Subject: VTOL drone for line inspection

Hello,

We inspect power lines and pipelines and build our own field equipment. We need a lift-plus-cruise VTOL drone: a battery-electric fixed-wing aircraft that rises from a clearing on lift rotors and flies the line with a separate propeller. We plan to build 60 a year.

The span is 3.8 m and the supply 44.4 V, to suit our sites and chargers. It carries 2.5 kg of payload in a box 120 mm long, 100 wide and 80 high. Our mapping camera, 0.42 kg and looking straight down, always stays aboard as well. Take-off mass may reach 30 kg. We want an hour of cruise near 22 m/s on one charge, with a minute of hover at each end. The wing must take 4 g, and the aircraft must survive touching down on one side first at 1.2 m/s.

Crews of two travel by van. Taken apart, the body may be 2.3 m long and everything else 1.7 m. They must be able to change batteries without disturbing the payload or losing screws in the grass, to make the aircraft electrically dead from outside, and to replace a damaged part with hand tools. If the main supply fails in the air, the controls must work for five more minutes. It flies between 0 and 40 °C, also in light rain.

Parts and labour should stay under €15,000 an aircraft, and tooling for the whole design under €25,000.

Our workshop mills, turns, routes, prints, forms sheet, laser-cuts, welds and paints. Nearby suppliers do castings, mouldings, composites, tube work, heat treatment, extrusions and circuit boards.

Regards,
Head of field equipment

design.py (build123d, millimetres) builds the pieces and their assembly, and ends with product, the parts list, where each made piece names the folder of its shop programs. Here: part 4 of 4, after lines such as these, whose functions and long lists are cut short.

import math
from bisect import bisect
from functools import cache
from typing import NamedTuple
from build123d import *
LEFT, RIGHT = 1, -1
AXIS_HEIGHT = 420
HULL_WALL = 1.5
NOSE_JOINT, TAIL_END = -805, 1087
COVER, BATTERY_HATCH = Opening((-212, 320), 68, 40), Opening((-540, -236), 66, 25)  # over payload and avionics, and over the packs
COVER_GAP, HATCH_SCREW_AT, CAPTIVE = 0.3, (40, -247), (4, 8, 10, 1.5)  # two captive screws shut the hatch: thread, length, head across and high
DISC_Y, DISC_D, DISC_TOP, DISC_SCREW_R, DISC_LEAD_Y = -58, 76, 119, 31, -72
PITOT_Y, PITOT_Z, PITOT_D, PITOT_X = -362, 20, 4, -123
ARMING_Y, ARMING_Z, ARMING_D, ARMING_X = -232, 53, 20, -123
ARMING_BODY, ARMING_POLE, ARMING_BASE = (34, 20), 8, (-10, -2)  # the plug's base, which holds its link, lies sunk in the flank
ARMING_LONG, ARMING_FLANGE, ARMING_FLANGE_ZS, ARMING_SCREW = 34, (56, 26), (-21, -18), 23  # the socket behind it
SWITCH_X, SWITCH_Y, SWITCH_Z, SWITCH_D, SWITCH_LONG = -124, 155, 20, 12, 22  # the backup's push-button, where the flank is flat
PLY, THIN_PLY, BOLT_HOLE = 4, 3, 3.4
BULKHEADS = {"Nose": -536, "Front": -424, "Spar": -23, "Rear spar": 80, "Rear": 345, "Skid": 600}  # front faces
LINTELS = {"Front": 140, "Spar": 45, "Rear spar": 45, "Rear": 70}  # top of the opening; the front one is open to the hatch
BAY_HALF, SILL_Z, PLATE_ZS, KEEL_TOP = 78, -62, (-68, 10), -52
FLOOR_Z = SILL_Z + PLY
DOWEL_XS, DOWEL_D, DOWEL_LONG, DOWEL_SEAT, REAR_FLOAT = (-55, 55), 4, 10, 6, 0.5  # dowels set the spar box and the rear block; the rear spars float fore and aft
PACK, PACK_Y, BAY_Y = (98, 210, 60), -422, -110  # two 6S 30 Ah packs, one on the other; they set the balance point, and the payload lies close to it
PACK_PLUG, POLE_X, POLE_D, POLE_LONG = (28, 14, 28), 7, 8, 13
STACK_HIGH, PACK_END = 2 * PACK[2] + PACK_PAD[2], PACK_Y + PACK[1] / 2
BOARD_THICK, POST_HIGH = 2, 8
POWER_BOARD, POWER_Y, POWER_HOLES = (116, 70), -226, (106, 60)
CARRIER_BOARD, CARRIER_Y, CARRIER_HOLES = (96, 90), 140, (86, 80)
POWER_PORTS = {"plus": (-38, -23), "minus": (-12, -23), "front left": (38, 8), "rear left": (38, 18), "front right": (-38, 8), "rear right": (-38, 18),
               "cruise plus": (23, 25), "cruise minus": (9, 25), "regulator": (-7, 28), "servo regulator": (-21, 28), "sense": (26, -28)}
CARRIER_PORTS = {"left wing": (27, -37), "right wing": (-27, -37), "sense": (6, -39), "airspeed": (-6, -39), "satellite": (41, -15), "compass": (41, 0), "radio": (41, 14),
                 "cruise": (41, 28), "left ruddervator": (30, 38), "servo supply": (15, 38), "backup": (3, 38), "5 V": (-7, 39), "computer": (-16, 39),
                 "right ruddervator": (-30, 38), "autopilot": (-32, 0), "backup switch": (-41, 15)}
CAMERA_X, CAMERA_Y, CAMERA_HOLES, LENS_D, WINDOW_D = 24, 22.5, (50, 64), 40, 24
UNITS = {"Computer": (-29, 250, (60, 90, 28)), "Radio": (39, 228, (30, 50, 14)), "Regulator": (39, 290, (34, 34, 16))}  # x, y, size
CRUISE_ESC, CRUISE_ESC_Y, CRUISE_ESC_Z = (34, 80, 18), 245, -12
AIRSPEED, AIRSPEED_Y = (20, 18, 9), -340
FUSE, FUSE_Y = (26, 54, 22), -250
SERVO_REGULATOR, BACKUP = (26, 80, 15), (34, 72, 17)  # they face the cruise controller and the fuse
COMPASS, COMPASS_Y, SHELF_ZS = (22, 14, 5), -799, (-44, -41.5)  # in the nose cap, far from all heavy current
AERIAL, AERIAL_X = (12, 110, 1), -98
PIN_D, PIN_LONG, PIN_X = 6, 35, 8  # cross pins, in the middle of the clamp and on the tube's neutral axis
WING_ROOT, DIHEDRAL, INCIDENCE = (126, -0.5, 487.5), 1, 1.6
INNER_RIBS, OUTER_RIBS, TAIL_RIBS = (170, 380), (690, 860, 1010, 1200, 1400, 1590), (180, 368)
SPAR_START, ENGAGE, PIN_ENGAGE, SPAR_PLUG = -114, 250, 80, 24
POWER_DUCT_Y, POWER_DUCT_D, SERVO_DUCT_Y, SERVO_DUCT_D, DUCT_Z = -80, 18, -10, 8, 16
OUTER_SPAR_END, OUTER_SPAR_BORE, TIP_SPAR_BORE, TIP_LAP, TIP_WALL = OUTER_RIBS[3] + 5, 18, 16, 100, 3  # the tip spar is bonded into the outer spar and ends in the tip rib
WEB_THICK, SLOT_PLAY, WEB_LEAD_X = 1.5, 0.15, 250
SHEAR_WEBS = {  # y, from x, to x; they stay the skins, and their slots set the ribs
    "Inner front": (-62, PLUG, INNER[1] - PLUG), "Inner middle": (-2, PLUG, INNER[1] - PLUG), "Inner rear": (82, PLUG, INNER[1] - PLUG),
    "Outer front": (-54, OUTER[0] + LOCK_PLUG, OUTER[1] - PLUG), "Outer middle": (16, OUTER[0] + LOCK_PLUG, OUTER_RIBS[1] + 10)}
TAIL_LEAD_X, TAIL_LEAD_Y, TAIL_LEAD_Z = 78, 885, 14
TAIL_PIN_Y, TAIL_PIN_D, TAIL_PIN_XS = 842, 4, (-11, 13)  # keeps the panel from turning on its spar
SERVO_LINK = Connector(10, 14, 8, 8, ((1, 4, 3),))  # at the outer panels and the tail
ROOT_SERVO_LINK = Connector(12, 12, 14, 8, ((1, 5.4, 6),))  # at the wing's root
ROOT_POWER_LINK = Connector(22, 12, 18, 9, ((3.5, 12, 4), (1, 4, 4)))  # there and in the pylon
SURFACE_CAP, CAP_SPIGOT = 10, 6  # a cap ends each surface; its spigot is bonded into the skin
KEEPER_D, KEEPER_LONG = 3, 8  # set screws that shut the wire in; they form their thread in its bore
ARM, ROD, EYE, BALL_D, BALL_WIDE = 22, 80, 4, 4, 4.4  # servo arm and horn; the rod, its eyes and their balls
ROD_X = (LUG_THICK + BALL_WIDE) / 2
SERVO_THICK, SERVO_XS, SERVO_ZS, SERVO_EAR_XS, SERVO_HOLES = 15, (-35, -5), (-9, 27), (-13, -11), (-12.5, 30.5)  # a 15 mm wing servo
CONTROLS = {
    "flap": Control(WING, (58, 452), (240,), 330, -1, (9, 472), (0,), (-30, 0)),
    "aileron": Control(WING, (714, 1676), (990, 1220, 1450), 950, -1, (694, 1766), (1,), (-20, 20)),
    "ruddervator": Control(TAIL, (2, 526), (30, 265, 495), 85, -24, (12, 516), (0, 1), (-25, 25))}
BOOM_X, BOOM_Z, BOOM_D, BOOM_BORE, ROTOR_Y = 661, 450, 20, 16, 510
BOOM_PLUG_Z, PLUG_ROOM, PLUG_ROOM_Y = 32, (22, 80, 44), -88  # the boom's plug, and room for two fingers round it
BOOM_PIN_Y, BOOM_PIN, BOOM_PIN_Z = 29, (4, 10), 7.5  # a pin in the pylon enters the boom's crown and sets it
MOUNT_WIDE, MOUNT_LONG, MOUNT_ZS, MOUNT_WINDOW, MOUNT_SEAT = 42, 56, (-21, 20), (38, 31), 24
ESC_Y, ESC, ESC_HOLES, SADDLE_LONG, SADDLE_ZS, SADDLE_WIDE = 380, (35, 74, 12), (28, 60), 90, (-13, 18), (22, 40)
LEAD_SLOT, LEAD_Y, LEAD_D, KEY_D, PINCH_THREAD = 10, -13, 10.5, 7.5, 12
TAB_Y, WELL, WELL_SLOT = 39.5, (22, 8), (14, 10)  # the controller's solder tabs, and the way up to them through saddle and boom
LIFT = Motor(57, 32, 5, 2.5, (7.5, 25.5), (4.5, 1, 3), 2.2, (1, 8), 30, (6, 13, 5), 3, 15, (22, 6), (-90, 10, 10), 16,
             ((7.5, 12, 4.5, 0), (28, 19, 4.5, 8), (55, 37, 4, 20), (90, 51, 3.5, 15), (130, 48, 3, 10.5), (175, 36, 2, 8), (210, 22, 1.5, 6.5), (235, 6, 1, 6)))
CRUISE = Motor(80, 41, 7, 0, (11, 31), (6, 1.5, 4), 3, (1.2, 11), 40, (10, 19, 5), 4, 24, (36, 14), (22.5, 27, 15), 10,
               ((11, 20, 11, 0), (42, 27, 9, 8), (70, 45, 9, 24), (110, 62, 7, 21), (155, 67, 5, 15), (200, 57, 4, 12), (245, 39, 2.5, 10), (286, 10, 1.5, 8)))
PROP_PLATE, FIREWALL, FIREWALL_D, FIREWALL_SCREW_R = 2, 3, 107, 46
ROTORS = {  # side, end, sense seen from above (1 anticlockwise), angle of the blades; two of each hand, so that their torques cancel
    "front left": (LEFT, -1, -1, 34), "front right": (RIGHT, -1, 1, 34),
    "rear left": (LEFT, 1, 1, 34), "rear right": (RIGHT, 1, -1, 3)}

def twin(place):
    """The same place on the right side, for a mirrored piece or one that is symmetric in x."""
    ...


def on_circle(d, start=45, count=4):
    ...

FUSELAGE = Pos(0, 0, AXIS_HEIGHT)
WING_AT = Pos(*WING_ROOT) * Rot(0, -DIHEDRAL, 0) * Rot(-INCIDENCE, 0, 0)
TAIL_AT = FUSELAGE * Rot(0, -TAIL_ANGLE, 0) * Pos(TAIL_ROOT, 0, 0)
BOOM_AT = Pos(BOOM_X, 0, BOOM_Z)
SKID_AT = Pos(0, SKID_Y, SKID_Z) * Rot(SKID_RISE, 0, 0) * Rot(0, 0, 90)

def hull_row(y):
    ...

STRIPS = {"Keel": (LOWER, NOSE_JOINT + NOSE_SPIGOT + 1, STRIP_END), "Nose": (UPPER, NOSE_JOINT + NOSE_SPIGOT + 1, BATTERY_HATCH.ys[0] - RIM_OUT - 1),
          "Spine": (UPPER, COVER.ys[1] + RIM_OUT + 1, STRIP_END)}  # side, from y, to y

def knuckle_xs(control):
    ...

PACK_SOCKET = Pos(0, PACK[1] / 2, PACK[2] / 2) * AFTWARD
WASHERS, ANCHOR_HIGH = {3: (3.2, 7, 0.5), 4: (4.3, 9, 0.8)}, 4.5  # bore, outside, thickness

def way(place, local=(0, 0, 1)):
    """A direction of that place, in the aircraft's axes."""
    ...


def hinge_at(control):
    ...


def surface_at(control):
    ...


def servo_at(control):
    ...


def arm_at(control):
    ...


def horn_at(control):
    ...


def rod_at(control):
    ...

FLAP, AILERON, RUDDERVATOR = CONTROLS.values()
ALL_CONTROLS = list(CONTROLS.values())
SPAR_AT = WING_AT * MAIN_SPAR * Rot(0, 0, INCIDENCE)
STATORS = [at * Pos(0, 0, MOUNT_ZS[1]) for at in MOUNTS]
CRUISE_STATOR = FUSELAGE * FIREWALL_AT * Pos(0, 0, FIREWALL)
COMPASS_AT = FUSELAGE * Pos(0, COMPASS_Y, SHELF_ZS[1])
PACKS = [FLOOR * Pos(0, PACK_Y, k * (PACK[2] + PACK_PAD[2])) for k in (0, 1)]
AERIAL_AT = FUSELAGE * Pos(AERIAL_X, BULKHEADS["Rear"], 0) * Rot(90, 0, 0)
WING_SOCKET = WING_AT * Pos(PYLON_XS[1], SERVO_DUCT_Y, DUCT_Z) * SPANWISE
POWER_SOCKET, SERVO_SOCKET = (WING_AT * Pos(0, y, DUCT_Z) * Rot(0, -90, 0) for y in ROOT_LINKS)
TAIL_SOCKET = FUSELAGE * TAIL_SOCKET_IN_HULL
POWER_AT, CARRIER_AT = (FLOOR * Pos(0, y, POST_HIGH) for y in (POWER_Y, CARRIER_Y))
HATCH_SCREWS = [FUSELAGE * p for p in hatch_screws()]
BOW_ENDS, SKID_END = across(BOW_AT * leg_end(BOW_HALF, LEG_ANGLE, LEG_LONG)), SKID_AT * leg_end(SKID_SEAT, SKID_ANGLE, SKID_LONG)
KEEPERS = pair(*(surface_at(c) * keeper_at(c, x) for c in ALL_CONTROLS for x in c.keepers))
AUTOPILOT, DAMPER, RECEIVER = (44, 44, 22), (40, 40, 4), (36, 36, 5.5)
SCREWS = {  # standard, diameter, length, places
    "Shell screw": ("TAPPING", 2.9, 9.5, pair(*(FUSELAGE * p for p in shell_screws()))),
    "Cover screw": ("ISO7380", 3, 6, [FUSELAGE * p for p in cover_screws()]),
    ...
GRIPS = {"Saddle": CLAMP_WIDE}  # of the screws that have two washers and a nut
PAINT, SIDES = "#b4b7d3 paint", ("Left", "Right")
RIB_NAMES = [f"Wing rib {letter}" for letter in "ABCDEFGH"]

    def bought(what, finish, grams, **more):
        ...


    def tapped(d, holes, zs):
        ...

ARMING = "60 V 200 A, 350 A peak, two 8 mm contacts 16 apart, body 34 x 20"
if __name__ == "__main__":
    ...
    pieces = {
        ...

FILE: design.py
        "Hatch screw": bought(f"captive panel screw M{CAPTIVE[0]} x {CAPTIVE[1]}, low coin-slot head, nylon patch", PAINT, 1.6,
                              threads=[{"male": True, "d": CAPTIVE[0], "pitch": 0.7, "from": [0, 0, -HULL_WALL], "to": [0, 0, -CAPTIVE[1]]}]),
        "Battery strap": bought("hook-and-loop strap 20 wide", "black fabric", 12, material="fabric", flexible=True),
        "Damping foam": bought("self-adhesive damping foam pad 40 x 40 x 4", "dark grey foam", 2, material="foam"),
        "Autopilot": bought("autopilot module 5 V 3 W with inertial sensors and barometer", "black anodised aluminium", 45),
        "Computer": bought("embedded image computer 12 V 15 W with heat sink and fan", "black anodised aluminium", 210),
        "Radio": bought("telemetry radio and control receiver 5 V 5 W", "#30343a plastic", 45),
        "Radio aerial": bought("self-adhesive dipole aerial 900 MHz", "black plastic", 4),
        "Regulator": bought("DC-DC regulator unit 60 V to 5.3 V 3 A and 12 V 3 A", "aluminium", 30),
        "Servo regulator": bought("DC-DC regulator unit 60 V to 8.4 V 20 A", "aluminium", 55),
        "Backup battery": bought("lithium battery pack 2S 7.4 V 1.3 Ah, 40 A, 35 milliohms, cased, with protection, balancer and thermistor", "#26282c plastic", 82),
        "Compass": bought("compass module 5 V with CAN bus", "black plastic", 4),
        "Camera": bought("mapping camera with lens 12 V 6 W", "black plastic", 420),
        "Satellite receiver": bought("GNSS receiver with compass 5 V", "#d8d0b8 plastic", 18),
        "Airspeed sensor": bought("differential pressure sensor 5 V", "black plastic", 6),
        "Pitot probe": bought("pitot-static probe, L-shaped, 4 mm", "stainless steel", 4),
        "Arming socket": bought(f"anti-spark flange socket {ARMING}", "black plastic", 40),
        "Arming plug": bought(f"arming loop plug {ARMING}", "#d02820 plastic", 32),
        "Backup switch": bought("sealed latching push-button switch, 12 mm", "#d02820 plastic", 8),
        **{f"{name} insert": {"bought": "INSERT M3x5"} for name in ("Rim", "Pylon", "Yoke")},
        "Hatch insert": {"bought": "INSERT M4x6"}, "Cap insert": {"bought": "INSERT M4x8"}, "Boom pin": {"bought": f"ISO2338 {BOOM_PIN[0]}x{BOOM_PIN[1]}"},
        "Bow pin": bought(f"hardened dowel pin ISO 8734 {PIN_D} x {PIN_LONG}", "steel", 7.7, material="bearing steel 100Cr6"),
        "Leg insert": {"bought": "INSERT M5x8"}, "Leg pin": {"bought": f"ISO2338 {PIN_D}x{PIN_LONG}"}, "Tail pin": {"bought": f"ISO2338 {TAIL_PIN_D}x{TAIL_PIN_XS[1] - TAIL_PIN_XS[0]}"},
        **{f"{name} dowel": {"bought": f"ISO2338 {DOWEL_D}x{DOWEL_LONG}"} for name in ("Box", "Block")},
        "Wire screw": bought(f"thread-forming socket set screw for plastics {KEEPER_D} x {KEEPER_LONG}", "stainless steel", 0.3,
                             threads=[{"male": True, "d": KEEPER_D, "pitch": -0.5, "from": [0, 0, 0], "to": [0, 0, -KEEPER_LONG]}]),
        **{f"{name} {part}": {"bought": what} for name in GRIPS for part, what in (("nut", "ISO10511 M3"), ("washer", "ISO7089 M3"))},
        **{f"{name} washer": {"bought": "ISO7089 M4"} for name in ("Bulkhead", "Stop", "Pylon")},
        **{f"{name} nut": bought(f"bonded anchor nut M{d}, self-locking", "stainless steel", grams, threads=tapped(d, [(0, 0)], (0, ANCHOR_HIGH)))
           for name, d, grams in (("Tray", 3, 1), ("Side plate", 3, 1), ("Stop", 4, 1.7), ("Bow", 5, 1.7))},
        **{name: {"bought": f"{kind} {'' if kind == 'TAPPING' else 'M'}{d}x{long}"} for name, (kind, d, long, _) in SCREWS.items()}}
    pieces["Lift propeller screw"]["finish"] = pieces["Pusher screw"]["finish"] = "blackened steel"

    def lot(name, k=0, each=1):
        """The copies of a piece that belong to the k-th side, rotor or control."""
        return [f"{name}-{k * each + i + 1}" for i in range(each)]

    def one(name, k=0):
        return lot(name, k)[0]

    def bond(first, others, how="glue"):
        return [[first, other, how] for other in others]

    def put(names, toward, travel):
        return {"put": [names] if isinstance(names, str) else names, "from": list(Vector(toward).normalized()), "travel": travel}

    def drive(name, k=0, each=None, only=None):
        """Screws go in along their axes; those that are parallel go in together."""
        _, _, long, places = SCREWS[name]
        batches = {}
        for i in only or range(k * (each or 0), (k + 1) * (each or len(places))):
            batches.setdefault(tuple(round(v, 5) for v in way(places[i])), []).append(one(name, i))
        return [put(names, toward, long + 3) for toward, names in batches.items()]

    def bolt(name, k, each=1):
        """Washer, screw, washer and nut."""
        places = SCREWS[f"{name} screw"][3]
        head = way(places[k * each])
        return [put(lot(f"{name} washer", k, each), head, 10), *drive(f"{name} screw", k, each),
                put(lot(f"{name} washer", k + len(places) // each, each), -head, 10), put(lot(f"{name} nut", k, each), -head, 10)]

    UP, DOWN, AFT, FORE, PORT, STARBOARD = (0, 0, 1), (0, 0, -1), (0, 1, 0), (0, -1, 0), (1, 0, 0), (-1, 0, 0)
    SHELLS, PLATES = ["Left shell-1", "Right shell-1"], lot("Side plate", 0, 2)
    FRAMES = [f"{name} bulkhead-1" for name in LINTELS]
    TRAYS = ["Battery tray-1", "Payload tray-1", "Avionics tray-1"]
    bodies, joins, joints, loops, drives = {"frame": []}, [], [], [], []

    # ---- Fuselage
    SEAM_STRIPS, PLATE_NUTS = [f"{name} strip-1" for name in STRIPS], lot("Side plate nut", 0, 10)
    PACK_GUIDES, PADS, STRAPS = lot("Pack guide", 0, 4), lot("Bay pad", 0, 8), lot("Battery strap", 0, 2)
    for shell in SHELLS:
        joins += bond(shell, [*SEAM_STRIPS, *(f"{name} bulkhead-1" for name in BULKHEADS), "Hatch rim-1", "Front rim-1", "Rear rim-1", "Tail yoke-1", "Tail ring-1", "Bow block-1", "Skid block-1"])
    for plate in PLATES:
        joins += bond(plate, [*FRAMES, *TRAYS, "Bow block-1"])
    joins += bond("Left shell-1", ["Right shell-1", "Left flank pad-1"]) + bond("Right shell-1", ["Right flank pad-1", "Pitot pad-1", "Pitot probe-1", "Arming pad-1", "Backup switch-1"])
    joins += bond("Keel strip-1", [*FRAMES, "Skid bulkhead-1", "Tail yoke-1"]) + bond("Spine strip-1", [FRAMES[-1], "Skid bulkhead-1", "Tail yoke-1"])
    joins += bond("Battery-1", lot("Battery pad", 0, 2)) + bond("Pitot pad-1", ["Pitot probe-1"]) + bond("Rear bulkhead-1", ["Skid block-1", "Radio aerial-1"]) + bond("Skid bulkhead-1", ["Skid block-1"])
    joins += bond("Avionics tray-1", lot("Tray nut", 0, 6)) + bond("Payload tray-1", lot("Tray nut", 0, 10)[6:]) + bond(PLATES[0], PLATE_NUTS[:4]) + bond(PLATES[1], PLATE_NUTS[4:])
    joins += bond("Battery tray-1", [*FRAMES[:2], "Nose bulkhead-1", "Bow block-1", *PACK_GUIDES, *lot("Stop nut", 0, 2), *lot("Board post", 0, 4)])
    joins += bond("Avionics tray-1", [*FRAMES[2:], *lot("Board post", 1, 4)]) + bond("Cover gasket-1", ["Front rim-1", "Rear rim-1"]) + bond("Nose cap-1", ["Compass-1"])

    joins += bond("Damping foam-1", ["Carrier board-1", "Autopilot-1"]) + bond("Top cover-1", ["Cover tongue-1"]) + bond("Antenna disc-1", ["Satellite receiver-1"])
    joins += [[guide, pad, "glue"] for guide, pad in zip(PACK_GUIDES, PADS)] + bond("Pack stop-1", PADS[4:6]) + bond("Nose bulkhead-1", PADS[6:])
    joins += bond("Hatch rim-1", ["Hatch gasket-1"]) + bond("Battery hatch-1", ["Hatch tongue-1"]) + bond("Hatch rim-1", lot("Hatch insert", 0, 2), "press")
    joins += bond("Bow plate-1", ["Bow block-1", *lot("Bow nut", 0, 4)]) + bond("Skid block-1", lot("Leg insert", 0, 8), "press")
    joins += bond("Undercarriage bow-1", [*lot("Foot", 0, 2), *lot("Bow pin", 0, 2)]) + bond("Tail skid-1", ["Skid foot-1", "Tube plug-1"])
    joins += bond("Spar box-1", lot("Box dowel", 0, 2), "press") + bond("Rear spar block-1", lot("Block dowel", 0, 2)) + bond("Firewall-1", ["Firewall grommet-1"])
    joins += bond("Rear rim-1", lot("Rim insert", 0, 8), "press") + bond("Tail yoke-1", lot("Yoke insert", 0, 2), "press") + bond("Arming socket-1", ["Arming plug-1"], "press")
    joins += bond("Battery-1", ["Battery plug-1"], "press") + bond("Battery-2", ["Battery plug-2"], "press")
    for strap in STRAPS:
        joins += bond(strap, [*lot("Battery", 0, 2), "Battery tray-1"], "tie")
    order = [{"put": ["Side plate-1"]}, *({"put": [name], "path": [[0, 0, -8], [20, 0, 0], [0, 820 * s, 0]]} for name, s in zip([FRAMES[1], FRAMES[0], *FRAMES[2:]], (-1, -1, 1, 1))),
             {"put": ["Side plate-2"], "path": [[0, 0, 8], [20, 0, 0], [0, 820, 0]]},
             put("Payload tray-1", AFT, 400), put("Battery tray-1", FORE, 420), put("Avionics tray-1", AFT, 300), put(PACK_GUIDES, UP, 20), put("Nose bulkhead-1", FORE, 20),
             put(PADS[:2], STARBOARD, 20), put(PADS[2:4], PORT, 20), put(PADS[6:], AFT, 20),
             put([*lot("Tray nut", 0, 10), *lot("Stop nut", 0, 2)], DOWN, 10), put(PLATE_NUTS[:4], PORT, 10), put(PLATE_NUTS[4:], STARBOARD, 10),
             {"put": STRAPS, "in_place": "threaded"}, {"group": "spar box", "steps": [{"put": ["Spar box-1"]}, put(lot("Box dowel", 0, 2), AFT, 12)]},
             {"group": "rear block", "steps": [{"put": ["Rear spar block-1"]}, put(lot("Block dowel", 0, 2), AFT, 12)]},
             put("@spar box", FORE, 35), put("@rear block", FORE, 35), put(lot("Bulkhead washer", 0, 8), AFT, 10), *drive("Spar box screw"), *drive("Rear block screw"),
             put(lot("Board post", 0, 8), UP, 20), put(["Power board-1", "Carrier board-1"], UP, 90), *drive("Board screw"),
             put(["Airspeed sensor-1", "Main fuse-1", "Servo regulator-1"], PORT, 30), *drive("Side plate screw", only=range(4, 10)),
             put("Damping foam-1", UP, 90), put("Autopilot-1", UP, 90), put(["Computer-1", "Radio-1", "Regulator-1"], UP, 90), put("Camera-1", UP, 220), *drive("Tray screw"),
             put(["Cruise controller-1", "Backup battery-1"], STARBOARD, 30), *drive("Side plate screw", only=range(4)), put("Radio aerial-1", FORE, 10)]
    order += [{"group": "pack stop", "steps": [{"put": ["Pack stop-1"]}, put(PADS[4:6], FORE, 10)]}, put("@pack stop", UP, 110), put(lot("Stop washer", 0, 2), UP, 10), *drive("Stop screw"),
              {"group": "bow plate", "steps": [{"put": ["Bow plate-1"]}, put(lot("Bow nut", 0, 4), UP, 10)]},
              {"group": "bow block", "steps": [{"put": ["Bow block-1"]}, put("@bow plate", UP, 40)]}, put("@bow block", DOWN, 60),
              {"group": "skid block", "steps": [{"put": ["Skid block-1"]}, put(lot("Leg insert", 0, 8), way(SKID_AT), 12)]}, put("@skid block", DOWN, 60),
              {"group": "hatch rim", "steps": [{"put": ["Hatch rim-1"]}, *(put(name, way(at), 10) for name, at in zip(lot("Hatch insert", 0, 2), HATCH_SCREWS))]}]
    order += [{"group": "rear rim", "steps": [{"put": ["Rear rim-1"]}, *(put(name, way(at), 10) for name, at in zip(lot("Rim insert", 0, 8), SCREWS["Cover screw"][3]))]},
              {"group": "yoke", "steps": [{"put": ["Tail yoke-1"]}, put(lot("Yoke insert", 0, 2), DOWN, 8)]},
              {"group": "right half", "steps": [{"put": ["Right shell-1"]}, put(["Right flank pad-1", "Pitot pad-1", "Arming pad-1"], PORT, 140), put(["Pitot probe-1", "Backup switch-1"], STARBOARD, 30),
                                                put("Arming socket-1", PORT, 40), *drive("Arming screw")]},
              {"group": "nose", "steps": [{"put": ["Nose cap-1"]}, put("Compass-1", AFT, 30)]},
              put("Skid bulkhead-1", AFT, 20), put(SEAM_STRIPS[0], DOWN, 70), put("@yoke", UP, 140), put(SEAM_STRIPS[1:], UP, 70), put("@hatch rim", UP, 70),
              put("Left shell-1", PORT, 140), put("Left flank pad-1", STARBOARD, 40), put(["Front rim-1", "Tail ring-1"], STARBOARD, 160),
              put("@rear rim", STARBOARD, 170), put("@right half", STARBOARD, 150),
              put(["Cover gasket-1", "Hatch gasket-1"], UP, 20), put("@nose", FORE, 30), *drive("Shell screw")]
    order += [{"group": "bow tube", "steps": [{"put": ["Undercarriage bow-1"]}, put(lot("Bow pin", 0, 2), AFT, 30)]},
              put("Bow shim-1", DOWN, 20), put("Bow saddle-1", DOWN, 20), put("@bow tube", DOWN, 30), put("Bow cap-1", DOWN, 30), *drive("Bow screw"),
              {"group": "skid tube", "steps": [{"put": ["Tail skid-1"]}, put(lot("Leg pin", 0, 2), way(SKID_AT, (0, 1, 0)), 30)]},
              put("Skid saddle-1", -way(SKID_AT), 20), put("@skid tube", -way(SKID_AT), 30), put(lot("Leg cap", 0, 2), -way(SKID_AT), 30), *drive("Leg screw")]
    order += [*(put(foot, way(end), 25) for foot, end in zip([*lot("Foot", 0, 2), "Skid foot-1"], [*BOW_ENDS, SKID_END])), put("Tube plug-1", way(SKID_AT, (-1, 0, 0)), 14)]

    # ---- Cruise drive
    def motor_parts(name, k=0):
        return [one(f"{name} motor stator", k), one(f"{name} motor winding", k), *lot(f"{name} motor bearing", k, 2), one(f"{name} motor bell", k)]

    def rotor(name, motor, k, at, sense, carried, rated, peak, rpm):
        bodies[name] = [one(f"{motor} motor bell", k), *carried]
        joints.append({"name": name, "type": "hinge", "on": "frame", "moves": name, "at": list(at.position), "axis": list(way(at) * sense)})
        drives.append({"joint": name, "by": [one(f"{motor} motor stator", k), one(f"{motor} motor bell", k)], "rated": rated, "peak": peak, "speed": rpm * 6})

    # The controller's limit of 67 A is 4 N m: standing still the pusher turns at 5550 rpm, and it reaches 6500 as speed unloads it.
    rotor("pusher", "Cruise", 0, CRUISE_STATOR, -1, ["Pusher propeller-1", "Pusher plate-1", *lot("Pusher screw", 0, 4)], 3, 4, 6500)
    order += [{"group": "cruise drive", "steps": [{"put": motor_parts("Cruise")}, put("Firewall-1", FORE, 20), put("Firewall grommet-1", FORE, 10), *drive("Cruise motor screw")]},
              put("@cruise drive", AFT, 30), *drive("Firewall screw")]

    # ---- Wing and tail panels
    # Spars run from root to tip and bear 4 g by themselves: the main one at 370 MPa, the tip spar at 150.
    # Skins, webs and cuff close the torsion box, 1850 N m2 in the inner panel. With its booms the wing twists at 13 Hz and flutters over 50 m/s; it is never flown over 35.
    LUG_COUNT, KEEPER_COUNT = sum(len(c.lugs) for c in ALL_CONTROLS), len(KEEPERS) // 2
    KNUCKLE_COUNT = sum(len(knuckle_xs(c)) for c in ALL_CONTROLS)
    for k, side in enumerate(SIDES):
        sided = (lambda place: place) if k == 0 else twin
        toward = lambda place, x, y, z: way(sided(place), (x * (1 - 2 * k), y, z))
        own = lambda name: f"{side} {name}-1"
        out, up, ahead = way(sided(SPAR_AT)), toward(WING_AT, 0, 0, 1), toward(WING_AT, 0, -1, -0.15)
        wing_ribs, webs, spanwise = [one(name, k) for name in RIB_NAMES], [one(f"{name} web", k) for name in SHEAR_WEBS], toward(WING_AT, 1, 0, 0)
        (wing_socket, tail_socket), (wing_plug, tail_plug) = lot("Servo socket", k, 2), lot("Servo plug", k, 2)
        root_sockets, root_plugs = ([one(f"Root {name} {half}", k) for name in ("power", "servo")] for half in ("socket", "plug"))
        joins += bond(own("inner root rib"), root_sockets) + bond(own("pylon"), [wing_socket]) + bond("Tail yoke-1", [tail_socket])
        joins += [[socket, plug, "press"] for socket, plug in zip([*root_sockets, wing_socket, tail_socket], [*root_plugs, wing_plug, tail_plug])]
        lugs, keepers = iter(lot("Hinge lug", k, LUG_COUNT)), iter(zip(lot("Wire screw", k, KEEPER_COUNT), KEEPERS[k * KEEPER_COUNT:]))
        hanging, carried, knuckles = {}, {}, iter(lot("Knuckle", k, KNUCKLE_COUNT))
        for i, (name, control) in enumerate(CONTROLS.items()):
            n, hinge, web, wire = 3 * k + i, hinge_at(control), one(f"{name.capitalize()} web", k), one(f"{name.capitalize()} wire", k)
            mine, shut = [next(lugs) for _ in control.lugs], dict(next(keepers) for _ in control.keepers)
            caps = [one(f"{hand} surface cap", n) for hand in (SIDES[1 - k], side)]
            noses = [next(knuckles) for _ in knuckle_xs(control)]
            joins += bond(web, mine) + bond(own(name), [*noses, *caps]) + bond(one("Horn", n), noses[-2:])
            carried[name] = [*noses, *caps, *shut] if control is RUDDERVATOR else [*noses, *caps]
            hanging[name] = [{"group": f"{side} {name}", "steps": [{"put": [own(name)]}, put(noses, toward(hinge, -1, 0, 0), control.ends[1] - control.ends[0]),
                                                                   *(put(cap, toward(hinge, s, 0, 0), CAP_SPIGOT + 10) for cap, s in zip(caps, (-1, 1)))]},
                             put(mine, toward(hinge, 0, 1, 0), 20), put(f"@{side} {name}", toward(hinge, 0, 1, 0), 70), put(one("Horn", n), toward(surface_at(control), 0, 0, -1), 30),
                             put(wire, toward(hinge, -1 if control is FLAP else 1, 0, 0), control.wire[1] - control.wire[0] + 15), *(put(screw, way(at), KEEPER_LONG + 4) for screw, at in shut.items())]

        def skinned(panel, i, ends, inside):
            """Joins the two skins and the cuff to what they cover, and gives the steps."""
            upper, lower, cuff, frame = own(f"{panel} upper skin"), own(f"{panel} lower skin"), own(f"{panel} cuff"), one("Servo frame", 2 * k + i)
            joins.extend(bond(upper, [*ends, *inside]) + bond(lower, [*ends, *inside, frame]) + bond(cuff, [upper, lower, *ends]))
            return [{"group": f"{side} {panel} underside", "steps": [{"put": [lower]}, put(frame, up, 20)]},
                    put(f"@{side} {panel} underside", -up, 30), put(upper, up, 45), put(cuff, ahead, 40)]

        ends = [own("inner root rib"), own("pylon")]
        joins += bond(one("Main spar", k), [*ends, *wing_ribs[:2], one("Spar plug", k)]) + bond(one("Rear spar", k), [*ends, *wing_ribs[:2]])
        joins += [[web, rib, "glue"] for web in [*webs[:3], one("Flap web", k)] for rib in wing_ribs[:2]]
        joins += bond(own("pylon"), [one("Pylon insert", k), *lot("Cap insert", k, 4)], "press") + bond(own("pylon"), [one("Boom socket", k), one("Boom pin", k)])
        joins += bond(one("Boom", k), [own("pylon"), one("Pylon cap", k)], "clamp") + bond(one("Boom socket", k), [one("Boom plug", k)], "press")
        order += [{"group": f"{side} inner panel", "steps": [
            {"put": [own("pylon")]}, put(one("Pylon insert", k), -up, 20), put(wing_socket, spanwise, 25),
            put([*lot("Cap insert", k, 4), one("Boom pin", k)], DOWN, 25), put(one("Boom socket", k), DOWN, 50),  # with its leads, which are drawn along the duct before the skins go on
            put([one("Main spar", k), one("Rear spar", k)], -out, 70), put(one("Spar plug", k), -out, 80),
            *(put(name, -out, 520) for name in (wing_ribs[1], wing_ribs[0], own("inner root rib"))), put(root_sockets, -spanwise, 20), put([*webs[:3], one("Flap web", k)], up, 40),
            *skinned("inner", 0, ends, [*wing_ribs[:2], *webs[:3], one("Flap web", k)]), *hanging["flap"]]},
            put(f"@{side} inner panel", out, 140), *drive("Wing lock screw", k, 1), {"put": root_plugs, "path": [list(spanwise * -80), [0, 0, 70]]}, put(wing_plug, spanwise, 12)]

        ends = [own("outer root rib"), own("tip rib")]
        joins += bond(one("Outer spar", k), [ends[0], *wing_ribs[2:6]]) + bond(one("Tip spar", k), [one("Outer spar", k), *wing_ribs[6:], ends[1]]) + bond(one("Rear joiner", k), [ends[0], wing_ribs[2]])
        joins += bond(one("Aileron web", k), wing_ribs[2:]) + bond(webs[3], wing_ribs[2:]) + bond(webs[4], wing_ribs[2:4])
        order += [{"group": f"{side} outer panel", "steps": [
            {"put": [one("Outer spar", k)]}, put(own("outer root rib"), -out, 450), *(put(name, out, 530) for name in wing_ribs[2:6]), put(one("Rear joiner", k), -out, 150),
            put(one("Tip spar", k), out, TIP_LAP + 10), *(put(name, out, 390) for name in (*wing_ribs[6:], own("tip rib"))), put([*webs[3:], one("Aileron web", k)], up, 40),
            *skinned("outer", 1, ends, [*wing_ribs[2:], *webs[3:], one("Aileron web", k)]), *hanging["aileron"]]},
            put(f"@{side} outer panel", out, ENGAGE + 20), *drive("Panel lock screw", k, 1)]

        out, up = toward(TAIL_AT, 1, 0, 0), toward(TAIL_AT, 0, 0, 1)
        upper, lower = (one(f"Tail skin {letter}", k) for letter in ("AB", "BA")[k])
        inside = [one(f"Tail {name}", k) for name in ("root rib", "rib A", "rib B", "tip rib")]
        stays = [one(f"Cradle rib {letter}", k) for letter in "AB"]
        joins += bond(one("Tail spar", k), [*inside[:3], *stays]) + bond(one("Ruddervator web", k), [*inside[1:3], *stays]) + bond(inside[0], [one("Tail pin", k)])
        joins += bond(upper, [*inside, *stays, one("Ruddervator web", k)]) + bond(lower, [*inside, *stays, one("Ruddervator web", k), own("servo cradle")])
        joins += bond(one("Tail cuff", k), [upper, lower, *inside[::3]])
        order += [{"group": f"{side} tail", "steps": [
            {"put": [one("Tail spar", k)]}, *(put(name, out, 390) for name in (inside[0], *stays, *inside[1:3])), put(one("Tail pin", k), -out, 20),
            put(one("Ruddervator web", k), up, 30), put(lower, -up, 30), put(inside[3], up, 30), put(upper, up, 30), put(one("Tail cuff", k), FORE, 35), *hanging["ruddervator"]]},
            put(tail_socket, way(sided(TAIL_SOCKET)), 20), put(f"@{side} tail", out, 90), *drive("Tail lock screw", k, 1), put(tail_plug, way(sided(TAIL_SOCKET)), 10)]

        # Each servo moves its surface through a parallelogram of arm, rod and horn; full throw at 35 m/s asks 0.6 N m at most.
        for i, (name, control) in enumerate(CONTROLS.items()):
            n, title, hinge = 3 * k + i, f"{side.lower()} {name}", hinge_at(control)
            axis, outward, below = list(way(sided(hinge), (1, 0, 0))), toward(hinge, 1, 0, 0), toward(hinge, 0, 0, -1)
            point = lambda place: list(sided(place).position)
            holder = own("servo cradle") if control is RUDDERVATOR else one(f"{side} servo cover", i)
            arm_pin, horn_pin = zip(lot("Link screw", n, 2), lot("Link ball", n, 2))
            bodies |= {title: [own(name), one("Horn", n), *carried[name], *horn_pin], f"{title} arm": [one("Servo arm", n), *arm_pin], f"{title} rod": [one("Pushrod", n)]}
            joints += [{"name": f"{title} servo", "type": "hinge", "on": "frame", "moves": f"{title} arm", "at": point(arm_at(control)), "axis": axis, "range": list(control.throw)},
                       {"name": f"{title} rod", "type": "hinge", "on": f"{title} arm", "moves": f"{title} rod", "at": point(rod_at(control)), "axis": axis},
                       {"name": title, "type": "hinge", "on": "frame", "moves": title, "at": point(horn_at(control)), "axis": axis}]
            loops.append({"between": [f"{title} rod", title], "at": point(horn_at(control) * Pos(ROD_X, 0, -ARM)), "axis": axis})
            drives.append({"joint": f"{title} servo", "by": [one("Servo", n), one("Servo arm", n)], "rated": 1, "peak": 2, "speed": 400})
            order += [{"group": f"{title} servo", "steps": [{"put": [holder]}, {"put": [one("Servo", n), one("Servo arm", n)], "from": list(below if control is RUDDERVATOR else -below), "travel": 45},
                                                            *drive("Servo screw", n, 2)]},
                      put(f"@{title} servo", below, 30), *(drive("Servo cover screw", 2 * k + i, 4) if control is not RUDDERVATOR else ()),
                      put([one("Pushrod", n), *lot("Link ball", n, 2)], outward, 15), *drive("Link screw", n, 2)]

    # ---- Lift drives
    # At 26.4 kg, balanced 32 ahead of the rotors' centre, a front rotor hovers at 69 N, 7050 rpm and 1.7 N m: 47 A, and 90 W in its copper, for two minutes at a time.
    # At 97 N, 8350 rpm and 2.4 N m the four lift 1.5 times the weight. That takes 32.1 + 3.3 V at 66 A; spent packs (42 V, 20.5 milliohms) still give 36.7 V.
    blades = {-1: iter(lot("Clockwise propeller", 0, 2)), 1: iter(lot("Anticlockwise propeller", 0, 2))}
    last, dressing = [], {LEFT: [], RIGHT: []}
    for k, (name, (side, end, sense, _)) in enumerate(ROTORS.items()):
        boom, propeller = one("Boom", side == RIGHT), next(blades[sense])
        rotor(f"{name} rotor", "Lift", k, STATORS[k], sense, [propeller, one("Propeller plate", k), *lot("Lift propeller screw", k, 4)], 1.8, 2.5, 8350)
        joins += bond(boom, [one("Controller saddle", k), one("Motor mount", k)], "clamp") + bond(one("Motor mount", k), [one("Lead bush", k)])
        dressing[side] += [put(one("Controller saddle", k), (0, end, 0), 220), *bolt("Saddle", k), put(one("Lift controller", k), UP, 20), *drive("Controller screw", k, 4),
                           {"group": f"{name} drive", "steps": [{"put": motor_parts("Lift", k)}, put(one("Motor mount", k), DOWN, 10), put(one("Lead bush", k), DOWN, 45), *drive("Lift motor screw", k, 4)]},
                           put(f"@{name} drive", (0, end, 0), 60), *drive("Mount screw", k, 1), *drive("Pinch screw", k, 1)]
        last += [put(propeller, UP, 20), put(one("Propeller plate", k), UP, 20), *drive("Lift propeller screw", k, 4)]

    # Each boom is fitted out and wired on the bench. Its plug goes into the pylon while it hangs a hand's length below, and the slack slides back into it.
    for k, (side, name) in enumerate(zip((LEFT, RIGHT), SIDES)):
        order += [{"group": f"{name} boom", "steps": [{"put": [one("Boom", k)]}, *dressing[side]]}, put(one("Boom plug", k), DOWN, 50), put(f"@{name} boom", DOWN, 40),
                  put(one("Pylon cap", k), DOWN, 20), put(lot("Pylon washer", k, 4), DOWN, 10), *drive("Pylon screw", k, 4)]

    # ---- Top cover; then, as before every flight, the packs, their hatch, the propellers and, last of all, the arming plug
    def hook(group, opening, angle, rise):
        """A cover's tongue goes under the rim, and its rear end is swung down."""
        y = opening.ys[0]
        return {"put": [group], "turn": {"at": [0, y, AXIS_HEIGHT + hull_row(y)[1]], "axis": [1, 0, 0], "angle": angle}, "path": [[0, 6.5, rise], [0, 0, 60]]}

    order += [{"group": "antenna", "steps": [{"put": ["Antenna disc-1"]}, put("Satellite receiver-1", DOWN, 20), put("Top cover-1", DOWN, 20), *drive("Disc screw"), put("Cover tongue-1", DOWN, 20)]},
              hook("@antenna", COVER, 1, 0.3), *drive("Cover screw"),
              {"group": "lower pack", "steps": [{"put": ["Battery-1"]}, put(lot("Battery pad", 0, 2), UP, 10)]},
              put("@lower pack", UP, 190), put("Battery-2", UP, 130), put(lot("Battery plug", 0, 2), AFT, 20),
              {"group": "hatch", "steps": [{"put": ["Battery hatch-1"]}, put("Hatch tongue-1", DOWN, 20)]}, hook("@hatch", BATTERY_HATCH, 3, 1.4),
              *(put(screw, way(at), CAPTIVE[1] + 3) for screw, at in zip(lot("Hatch screw", 0, 2), HATCH_SCREWS)),
              *last, put("Pusher propeller-1", AFT, 20), put("Pusher plate-1", AFT, 20), *drive("Pusher screw"),
              put("Arming plug-1", STARBOARD, 35)]

    # ---- Wiring
    # 44.4 V: two 6S packs in series, through the 200 A fuse and the arming plug to the power board's 320 A terminals; 6 AWG, plus and minus laid side by side.
    #   125 A in the hover, 200 A for the seconds of a transition; the autopilot holds the sum to 295 A. Pulled, the arming plug cuts all five motors and both regulators.
    #   Power board to each lift controller (80 A; it draws 31 A in the hover and 64 A for seconds, its motor 68 A peak): XT60, twisted 12 AWG and the plugs at the wing's root and in the pylon.
    #   Power board to the cruise controller (80 A, limited to 67 A): 85 A terminals and 10 AWG.
    #   Each controller to its motor: three phases in 14 AWG, 12 AWG for the pusher. They run on back-EMF and brake electrically; there are no encoders or brakes.
    #   Power board to the servo regulator (7 A fuse, 4.2 A) and to the regulator (3 A fuse, 1.3 A): XT30 and 18 AWG.
    # 8.4 V, 20 A, servo regulator; if it, the main fuse or the packs fail, the backup battery takes over through diodes for ten minutes' glide. XT30 and 16 AWG.
    #   The backup lies behind a transistor on the carrier board, which the autopilot holds on only while armed and for its check before take-off.
    #   A push-button in the flank breaks that transistor's line: with it off and the plug out, all is off, armed or not. The autopilot reads the backup behind the transistor.
    #   The servo regulator keeps it charged, at 0.3 A at most. The autopilot reads it and both regulators, will not arm if one is low, and lands if one fails.
    #   The carrier board gives each of the six servos (3 A stalled) its pulses and a self-resetting fuse of its own, through latched 5 A sockets.
    #   Their three-core 22 AWG leads plug in at the wing's roots, the outer panels and the tail.
    # 5 V, 3 A, regulator, backed up by a 4 A converter that takes the servo regulator or the backup ahead of the servo rail: 2 A for autopilot, radio, sensors and buzzer.
    #   Behind their diodes both feeds give 4.9 V; with the backup down to 6.8 V and all six servos stalled it is 4.7 V, and these units run from 4.5.
    #   Radio, satellite receiver, compass and airspeed sensor each have a current-limiting switch, so that a short in a lead leaves the autopilot its supply.
    #   The compass in the nose gives the heading; the satellite receiver's is its spare.
    # 12 V, 3 A, regulator: computer and camera.
    # Leads have a hand's length to spare at covers and joints, a braided sleeve in the booms and bullet plugs at the controllers; they are drawn taut and bare
    # The autopilot sends each controller its pulses through the carrier board; the radio's stop command ends them and leaves the avionics on.
    cables = []
    RED, BLACK, GREY = "red rubber", "black rubber", "grey rubber"
    SUPPLY, THREE_CORE, DATA = (RED, BLACK), ("white rubber", RED, BLACK), (RED, GREY, GREY, BLACK)

    def cable(d, finish, points):
        """Straight from corner to corner, and bent round each at a little over three diameters."""
        points = [Vector(p) for p in points]
        ways = [(b - a).normalized() for a, b in zip(points, points[1:])]
        through = [(points[0], ways[0])]
        for corner, before, after in zip(points[1:], ways, ways[1:]):
            back = 3.15 * d * math.tan(math.radians(before.get_angle(after)) / 2)
            through += [(corner - before * back, before), (corner + after * back, after)] if back > 0.05 else []
        through.append((points[-1], ways[-1]))
        kept = [(p, w) for k, (p, w) in enumerate(through) if k == 0 or (p - through[k - 1][0]).length > 0.5]
        cables.append({"d": d, "finish": finish, "through": [["frame", [round(v, 2) for v in p], [round(v, 4) for v in w]] for p, w in kept]})

    def lead(d, finishes, points):
        """Several cores side by side."""
        ways = [(points[0] - points[1]).normalized(), *[Vector()] * (len(points) - 2), (points[-1] - points[-2]).normalized()]
        for k, finish in enumerate(finishes):
            aside = Vector(math.copysign(1, points[0].X), 1, 1) * (0.73 * d * (k - (len(finishes) - 1) / 2))
            cable(d, finish, [p + aside - w * aside.dot(w) for p, w in zip(points, ways)])

    def on(place, *points):
        return [(place * Pos(*p)).position for p in points]

    def on_side(side, points):
        return [Vector(side * p.X, p.Y, p.Z) for p in points]

    def socket(name, board=CARRIER_AT, side=LEFT, aside=0, z=0):
        """From a board's socket straight up to z, above the fuselage's axis."""
        x, y = (POWER_PORTS if board is POWER_AT else CARRIER_PORTS)[name]
        foot = (board * Pos(side * x + aside, y, BOARD_THICK)).position
        return [foot, Vector(foot.X, foot.Y, AXIS_HEIGHT + z)]

    PLUG_BACK, SOCKET_BACK, POLES, MAIN = PACK_END + PACK_PLUG[2], ARMING_X + ARMING_LONG, ((-1, RED), (1, BLACK)), 8.3
    (LOW, HIGH), BEND_Y = ((at * PACK_SOCKET).position.Z - AXIS_HEIGHT for at in PACKS), PLUG_BACK + 28
    FUSE_X, FUSE_TOP, FUSE_OUT = THIN_PLY - BAY_HALF + FUSE[2] / 2, CRUISE_ESC_Z + FUSE[0] / 2, 2 * FUSE_Y - BEND_Y
    cable(MAIN, RED, on(FUSELAGE, (POLE_X, PLUG_BACK, HIGH), (POLE_X, BEND_Y, HIGH), (-POLE_X, BEND_Y, LOW), (-POLE_X, PLUG_BACK, LOW)))
    cable(MAIN, RED, on(FUSELAGE, (-POLE_X, PLUG_BACK, HIGH), (-POLE_X, BEND_Y, HIGH), (FUSE_X, BEND_Y, HIGH), (FUSE_X, BEND_Y, FUSE_TOP)))
    cable(MAIN, RED, on(FUSELAGE, (FUSE_X, FUSE_OUT, FUSE_TOP), (FUSE_X + 4, ARMING_Y - ARMING_POLE, ARMING_Z), (SOCKET_BACK, ARMING_Y - ARMING_POLE, ARMING_Z)))
    cable(MAIN, RED, [*socket("plus", POWER_AT, z=-14), *on(FUSELAGE, (POWER_PORTS["plus"][0], ARMING_Y + ARMING_POLE, ARMING_Z), (SOCKET_BACK, ARMING_Y + ARMING_POLE, ARMING_Z))])
    cable(MAIN, BLACK, [socket("minus", POWER_AT)[0] + Vector(0, 0, MAIN / 4), *on(FUSELAGE, (POLE_X, PLUG_BACK + 12, LOW), (POLE_X, PLUG_BACK, LOW))])
    BAY_FRONT = POWER_Y + POWER_BOARD[1] / 2 + 8  # from here aft all leads keep to the flanks, clear of the payload

    def to_root(across_duct, up):
        """The last stretch to the power plug; across_duct and up from the duct's middle."""
        return on(POWER_SOCKET, *((up, across_duct, ROOT_POWER_LINK.plug + z) for z in (12, 0)))

    def to_pylon(across_duct, up, x, y):
        """From the root's socket along the wing's duct, and down to the pylon's."""
        start, knee = on(WING_AT, *((span, POWER_DUCT_Y + across_duct, DUCT_Z + up) for span in (ROOT_POWER_LINK.socket, BOOM_X - WING_ROOT[0] + x)))
        return [start, Vector(BOOM_X + x, knee.Y, knee.Z), *on(BOOM_AT, (x, POWER_DUCT_Y + y, BOOM_PLUG_Z + ROOT_POWER_LINK.socket))]

    def to_controller(end, x, y, z, tab_x):
        """From the boom's plug along the boom and up to a tab; x and z from the boom's axis."""
        return on(BOOM_AT, (x, POWER_DUCT_Y + y, BOOM_PLUG_Z - ROOT_POWER_LINK.plug), (x, POWER_DUCT_Y + y, z), (x, end * ESC_Y + TAB_Y, z), (tab_x, end * ESC_Y + TAB_Y, SADDLE_ZS[1]))

    for name, (side, end, _, _) in ROTORS.items():
        for pole, colour in POLES:
            root, z = to_root(2.3 * end, 2.2 * pole), 19 - 2.3 * end
            flank = [Vector(x + 2.3 * pole, y, AXIS_HEIGHT + z) for x, y in ((80, BAY_FRONT), (88, root[0].Y - 30))]
            rise = [Vector(91 - 2.3 * pole, root[0].Y, root[0].Z + dz) for dz in (-35, -0.1)]
            cable(4.2, colour, on_side(side, [*socket(name, POWER_AT, side, -3.6 * pole, z), *flank, *rise, root[1]]))
            cable(4.2, colour, on_side(side, to_pylon(2.3 * end, 2.2 * pole, -2.2 * pole, 2.3 * end)))
            cable(4.2, colour, on_side(side, to_controller(end, 2.2 * pole, 2.3 * end, -4.4, 5.5 * pole)))
        root, (foot, top) = to_root(6.3 * end, 0), socket(f"{name.split()[1]} wing", side=side, aside=4.5 + 1.5 * end, z=18 + 2 * end)
        cable(2, GREY, on_side(side, [foot, top, Vector(66 + 3 * end, -30, top.Z), Vector(84, root[0].Y, top.Z + 8), Vector(84, root[0].Y, root[0].Z - 0.2), *root]))
        cable(2, GREY, on_side(side, to_pylon(6.3 * end, 0, 0, 7 * end)))
        cable(2, GREY, on_side(side, to_controller(end, 0, 7 * end, 4.5, 0)))
        for k in (-1, 0, 1):
            tab, motor = end * ESC_Y - TAB_Y, end * (ROTOR_Y + LEAD_Y)
            cable(3.1, BLACK, on_side(side, on(BOOM_AT, (8 * k, tab, SADDLE_ZS[1]), (3.2 * k, tab, 0), (3.2 * k, motor, 0), (3.2 * k, motor, MOUNT_ZS[1] + LIFT.stack[0] - 2))))

    ESC_X, ESC_ENDS = BAY_HALF - THIN_PLY - 12, [CRUISE_ESC_Y + s * CRUISE_ESC[1] / 2 for s in (-1, 1)]
    REGULATOR_XS = [UNITS["Regulator"][0] + s * UNITS["Regulator"][2][0] / 2 for s in (-1, 1)]
    for (pole, colour), terminal in zip(POLES, ("cruise plus", "cruise minus")):
        z = CRUISE_ESC_Z + 6 * pole
        cable(5.2, colour, [*socket(terminal, POWER_AT, z=z), *on(FUSELAGE, (ESC_X, BAY_FRONT, z), (ESC_X, ESC_ENDS[0], z))])
        y = UNITS["Regulator"][1] + 8 - 2 * pole
        x = 1.5 * pole
        cable(2.3, colour, [*socket("regulator", POWER_AT, aside=2.5 * pole, z=-15),
                            *on(FUSELAGE, (x - 66, BAY_FRONT, -15), (x - 66, -30, -15), (x - 14, 100, -15), (x + 8, 200, -15), (x + 8, y, -15), (x + 8, y, -52), (REGULATOR_XS[0], y, -52))])
        z = CRUISE_ESC_Z + 7 + 1.5 * pole
        cable(2.3, colour, [*socket("servo regulator", POWER_AT, aside=2.5 * pole, z=z), *on(FUSELAGE, (-69, BAY_FRONT, z), (-69, ESC_ENDS[0], z))])
        z = CRUISE_ESC_Z - 7 + 1.7 * pole
        cable(3, colour, [*socket("servo supply", aside=-2.5 * pole, z=z - 4), *on(FUSELAGE, (-69, 188, z), (-69, ESC_ENDS[0], z))])
        x = 67.5 + 1.7 * pole
        cable(3, colour, [*socket("backup", aside=-2.5 * pole, z=-14 + 1.7 * pole),
                          *on(FUSELAGE, (50, 150, -14 + 1.7 * pole), (x, 110, -32), (x, FUSE_Y + 78, -32), (x, FUSE_Y + 53, -22), (x, FUSE_Y + BACKUP[1] / 2, -22))])
    for k in (-1, 0, 1):
        x, z = on_circle(65, -CRUISE.outlet[0] + 7.6 * k, 1)[0]
        cable(4.2, BLACK, on(FUSELAGE, (ESC_X, ESC_ENDS[1], CRUISE_ESC_Z + 8 * k), (ESC_X, 380, CRUISE_ESC_Z + 8 * k), (x, 820, z), (x, TAIL_END + 0.2 + FIREWALL + CRUISE.stack[0] - 2, z)))
    cable(2, GREY, [*socket("cruise", z=CRUISE_ESC_Z), *on(FUSELAGE, (ESC_X - 3, 190, CRUISE_ESC_Z), (ESC_X - 3, ESC_ENDS[0], CRUISE_ESC_Z))])

    for side, word in ((LEFT, "left"), (RIGHT, "right")):
        for name, aside, turn_x in (("flap", 1.4, WEB_LEAD_X), ("aileron", -1.4, OUTER_RIBS[1] + 8)):
            foot, top = socket(f"{word} wing", side=side, aside=-3 - 2 * aside, z=28 - 2 * aside)
            start, plug, base, stop = on(WING_AT, *((x, SERVO_DUCT_Y + aside, DUCT_Z) for x in (-30, -ROOT_SERVO_LINK.plug, ROOT_SERVO_LINK.socket, turn_x)))
            servo = on(servo_at(CONTROLS[name]), (SERVO_XS[0] - 14, -15, 2), (SERVO_XS[0], -15, 2))
            link = on(WING_SOCKET, (0, aside, -SERVO_LINK.socket), (0, aside, SERVO_LINK.plug))
            runs = [[base, stop, *on(WING_AT, (turn_x, 12, DUCT_Z)), *servo]] if name == "flap" else [[base, link[0]], [link[1], stop, *servo]]
            for run in [[foot, top, Vector(foot.X, start.Y, top.Z), Vector(foot.X, start.Y, start.Z - 1), start, plug], *runs]:
                lead(1.3, THREE_CORE, on_side(side, run))
        last_run = [(x, TAIL_LEAD_Y - servo_at(RUDDERVATOR).position.Y, 0) for x in (SERVO_XS[0] - 16, SERVO_XS[0])]
        lead(1.3, THREE_CORE, on_side(side, [*socket(f"{word} ruddervator", side=side, z=TAIL_LEAD_Z),
                                             *on(FUSELAGE, (48, 300, TAIL_LEAD_Z), (48, TAIL_LEAD_Y, TAIL_LEAD_Z)), *on(TAIL_SOCKET, (0, 0, -SERVO_LINK.socket))]))
        lead(1.3, THREE_CORE, on_side(side, [*on(TAIL_SOCKET, (0, 0, SERVO_LINK.plug), (0, 0, SERVO_LINK.plug + 6)), *on(servo_at(RUDDERVATOR), *last_run)]))

    lead(1.2, DATA, [*socket("compass", z=-41), *on(FUSELAGE, (69, 120, -41), (69, -440, -41), (68, -480, -20), (59, -520, -10), (59, -600, -10), (10, -760, SHELF_ZS[1] + COMPASS[2] / 2)),
                     *on(COMPASS_AT, (6, COMPASS[1] / 2, COMPASS[2] / 2))])
    lead(1.5, SUPPLY, [*socket("5 V", z=-33), *on(FUSELAGE, (9, 195, -33), (9, 276, -33), (9, 276, -54), (REGULATOR_XS[0], 276, -54))])
    lead(1.5, SUPPLY, on(FUSELAGE, (REGULATOR_XS[0], 289, -46), (1, 289, -46)))
    lead(1.5, SUPPLY, on(FUSELAGE, (REGULATOR_XS[1], 284, -50), (68, 284, -50), (68, 70, -50), (45, 70, -40), (45, CAMERA_Y + CAMERA_HOLES[1] / 2 - 5, -40)))
    cable(4, BLACK, on(FUSELAGE, (-48, 205, -40), (-48, 186, -40), (-58, 170, -36), (-58, 90, -36), (-30, CAMERA_Y, -36), (-7, CAMERA_Y, -36)))
    lead(1.2, THREE_CORE, [*socket("computer", z=-38), *on(FUSELAGE, (CARRIER_PORTS["computer"][0], 205, -38))])
    lead(1.2, DATA, [*socket("radio", z=-28), *on(FUSELAGE, (40, 212, -28), (40, 212, -44))])
    lead(1, DATA, [*socket("autopilot", z=-32), *on(FUSELAGE, (-AUTOPILOT[0] / 2, CARRIER_Y, -32))])
    lead(1.2, (GREY, GREY), [*socket("backup switch", z=SWITCH_Z), *on(FUSELAGE, (SWITCH_X + SWITCH_LONG, SWITCH_Y, SWITCH_Z))])
    lead(1.2, THREE_CORE, [*socket("sense", z=10), *on(FUSELAGE, (67, -10, 10), (67, BAY_FRONT, 10)), *reversed(socket("sense", POWER_AT, z=10))])
    lead(1.2, DATA, [*socket("satellite", z=36), *on(FUSELAGE, (10, 60, 36), (10, DISC_LEAD_Y, 36), (10, DISC_LEAD_Y, DISC_TOP - 1.5 - RECEIVER[2]))])
    lead(1.2, DATA, [*socket("airspeed", z=-29), *on(FUSELAGE, (-67, 60, -29), (-67, AIRSPEED_Y + 50, -29), (-67, AIRSPEED_Y + 30, -17), (-67, AIRSPEED_Y + AIRSPEED[1] / 2, -17))])
    cable(1.8, BLACK, [*on(FUSELAGE, (30, 245, -44), (30, 245, 32), (AERIAL_X, 305, 32), (AERIAL_X, 328, 0)), *on(AERIAL_AT, (0, 0, AERIAL[2]))])
    lead(2.2, ("clear", "clear"), on(FUSELAGE, (PITOT_X + 22, PITOT_Y, PITOT_Z), (-70, PITOT_Y, PITOT_Z), (-70, AIRSPEED_Y, PITOT_Z), (-70, AIRSPEED_Y, CRUISE_ESC_Z + AIRSPEED[0] / 2)))  # total and static pressure

    def servos(name, left, right):
        return {f"left {name} servo": left, f"right {name} servo": right}

    def lift(turn):
        return {f"{name} rotor": turn for name in ROTORS}

    product = {
        "name": "Lift-plus-cruise VTOL drone, 3.8 m span",
        "yearly": 60,
        "pieces": pieces, "bodies": bodies, "joins": joins, "joints": joints, "loops": loops, "drives": drives, "cables": cables, "order": order,
        "balances": True,
        "tools": [{"on": "Battery tray-1", "at": [0, BAY_Y, AXIS_HEIGHT + FLOOR_Z], "payload_kg": 2.5}],
        "show": [
            {"move": {**servos("aileron", 20, -20), **servos("ruddervator", 25, 25)}, "seconds": 0.7},
            {"move": {**lift(1440), **servos("aileron", 0, 0), **servos("ruddervator", 0, 0), **servos("flap", -30, -30)}, "seconds": 1.8, "steady": True},
            {"move": {**lift(2520), "pusher": 1080, **servos("flap", 0, 0)}, "seconds": 1.5, "steady": True},
            {"move": {"pusher": 2160, **servos("aileron", -20, 20), **servos("ruddervator", -25, 25)}, "seconds": 1.2, "steady": True},
            {"move": {"pusher": 3240, **servos("aileron", 0, 0), **servos("ruddervator", 0, 0)}, "seconds": 1.2, "steady": True}],
        "spec": {"size": [3800, None, None], "volts": 44.4,
                 "loads": [*({"on": mount, "newtons": 97, "way": list(UP), "at": list(at.position)} for mount, at in zip(lot("Motor mount", 0, 4), STATORS)),  # full thrust
                           *({"on": spar, "newtons": lift_at_4g, "way": list(UP), "at": list((SPAR_AT * Pos(0, 0, x)).position)}  # an outer panel, and its tip, at 4 g
                             for spar, lift_at_4g, x in (("Outer spar-1", 290, 1090), ("Tip spar-1", 66, 1570))),
                           {"on": "Battery tray-1", "newtons": 245, "way": list(DOWN), "at": list(PACKS[0].position)}],  # the packs at 4 g
                 "grams": 22000}}
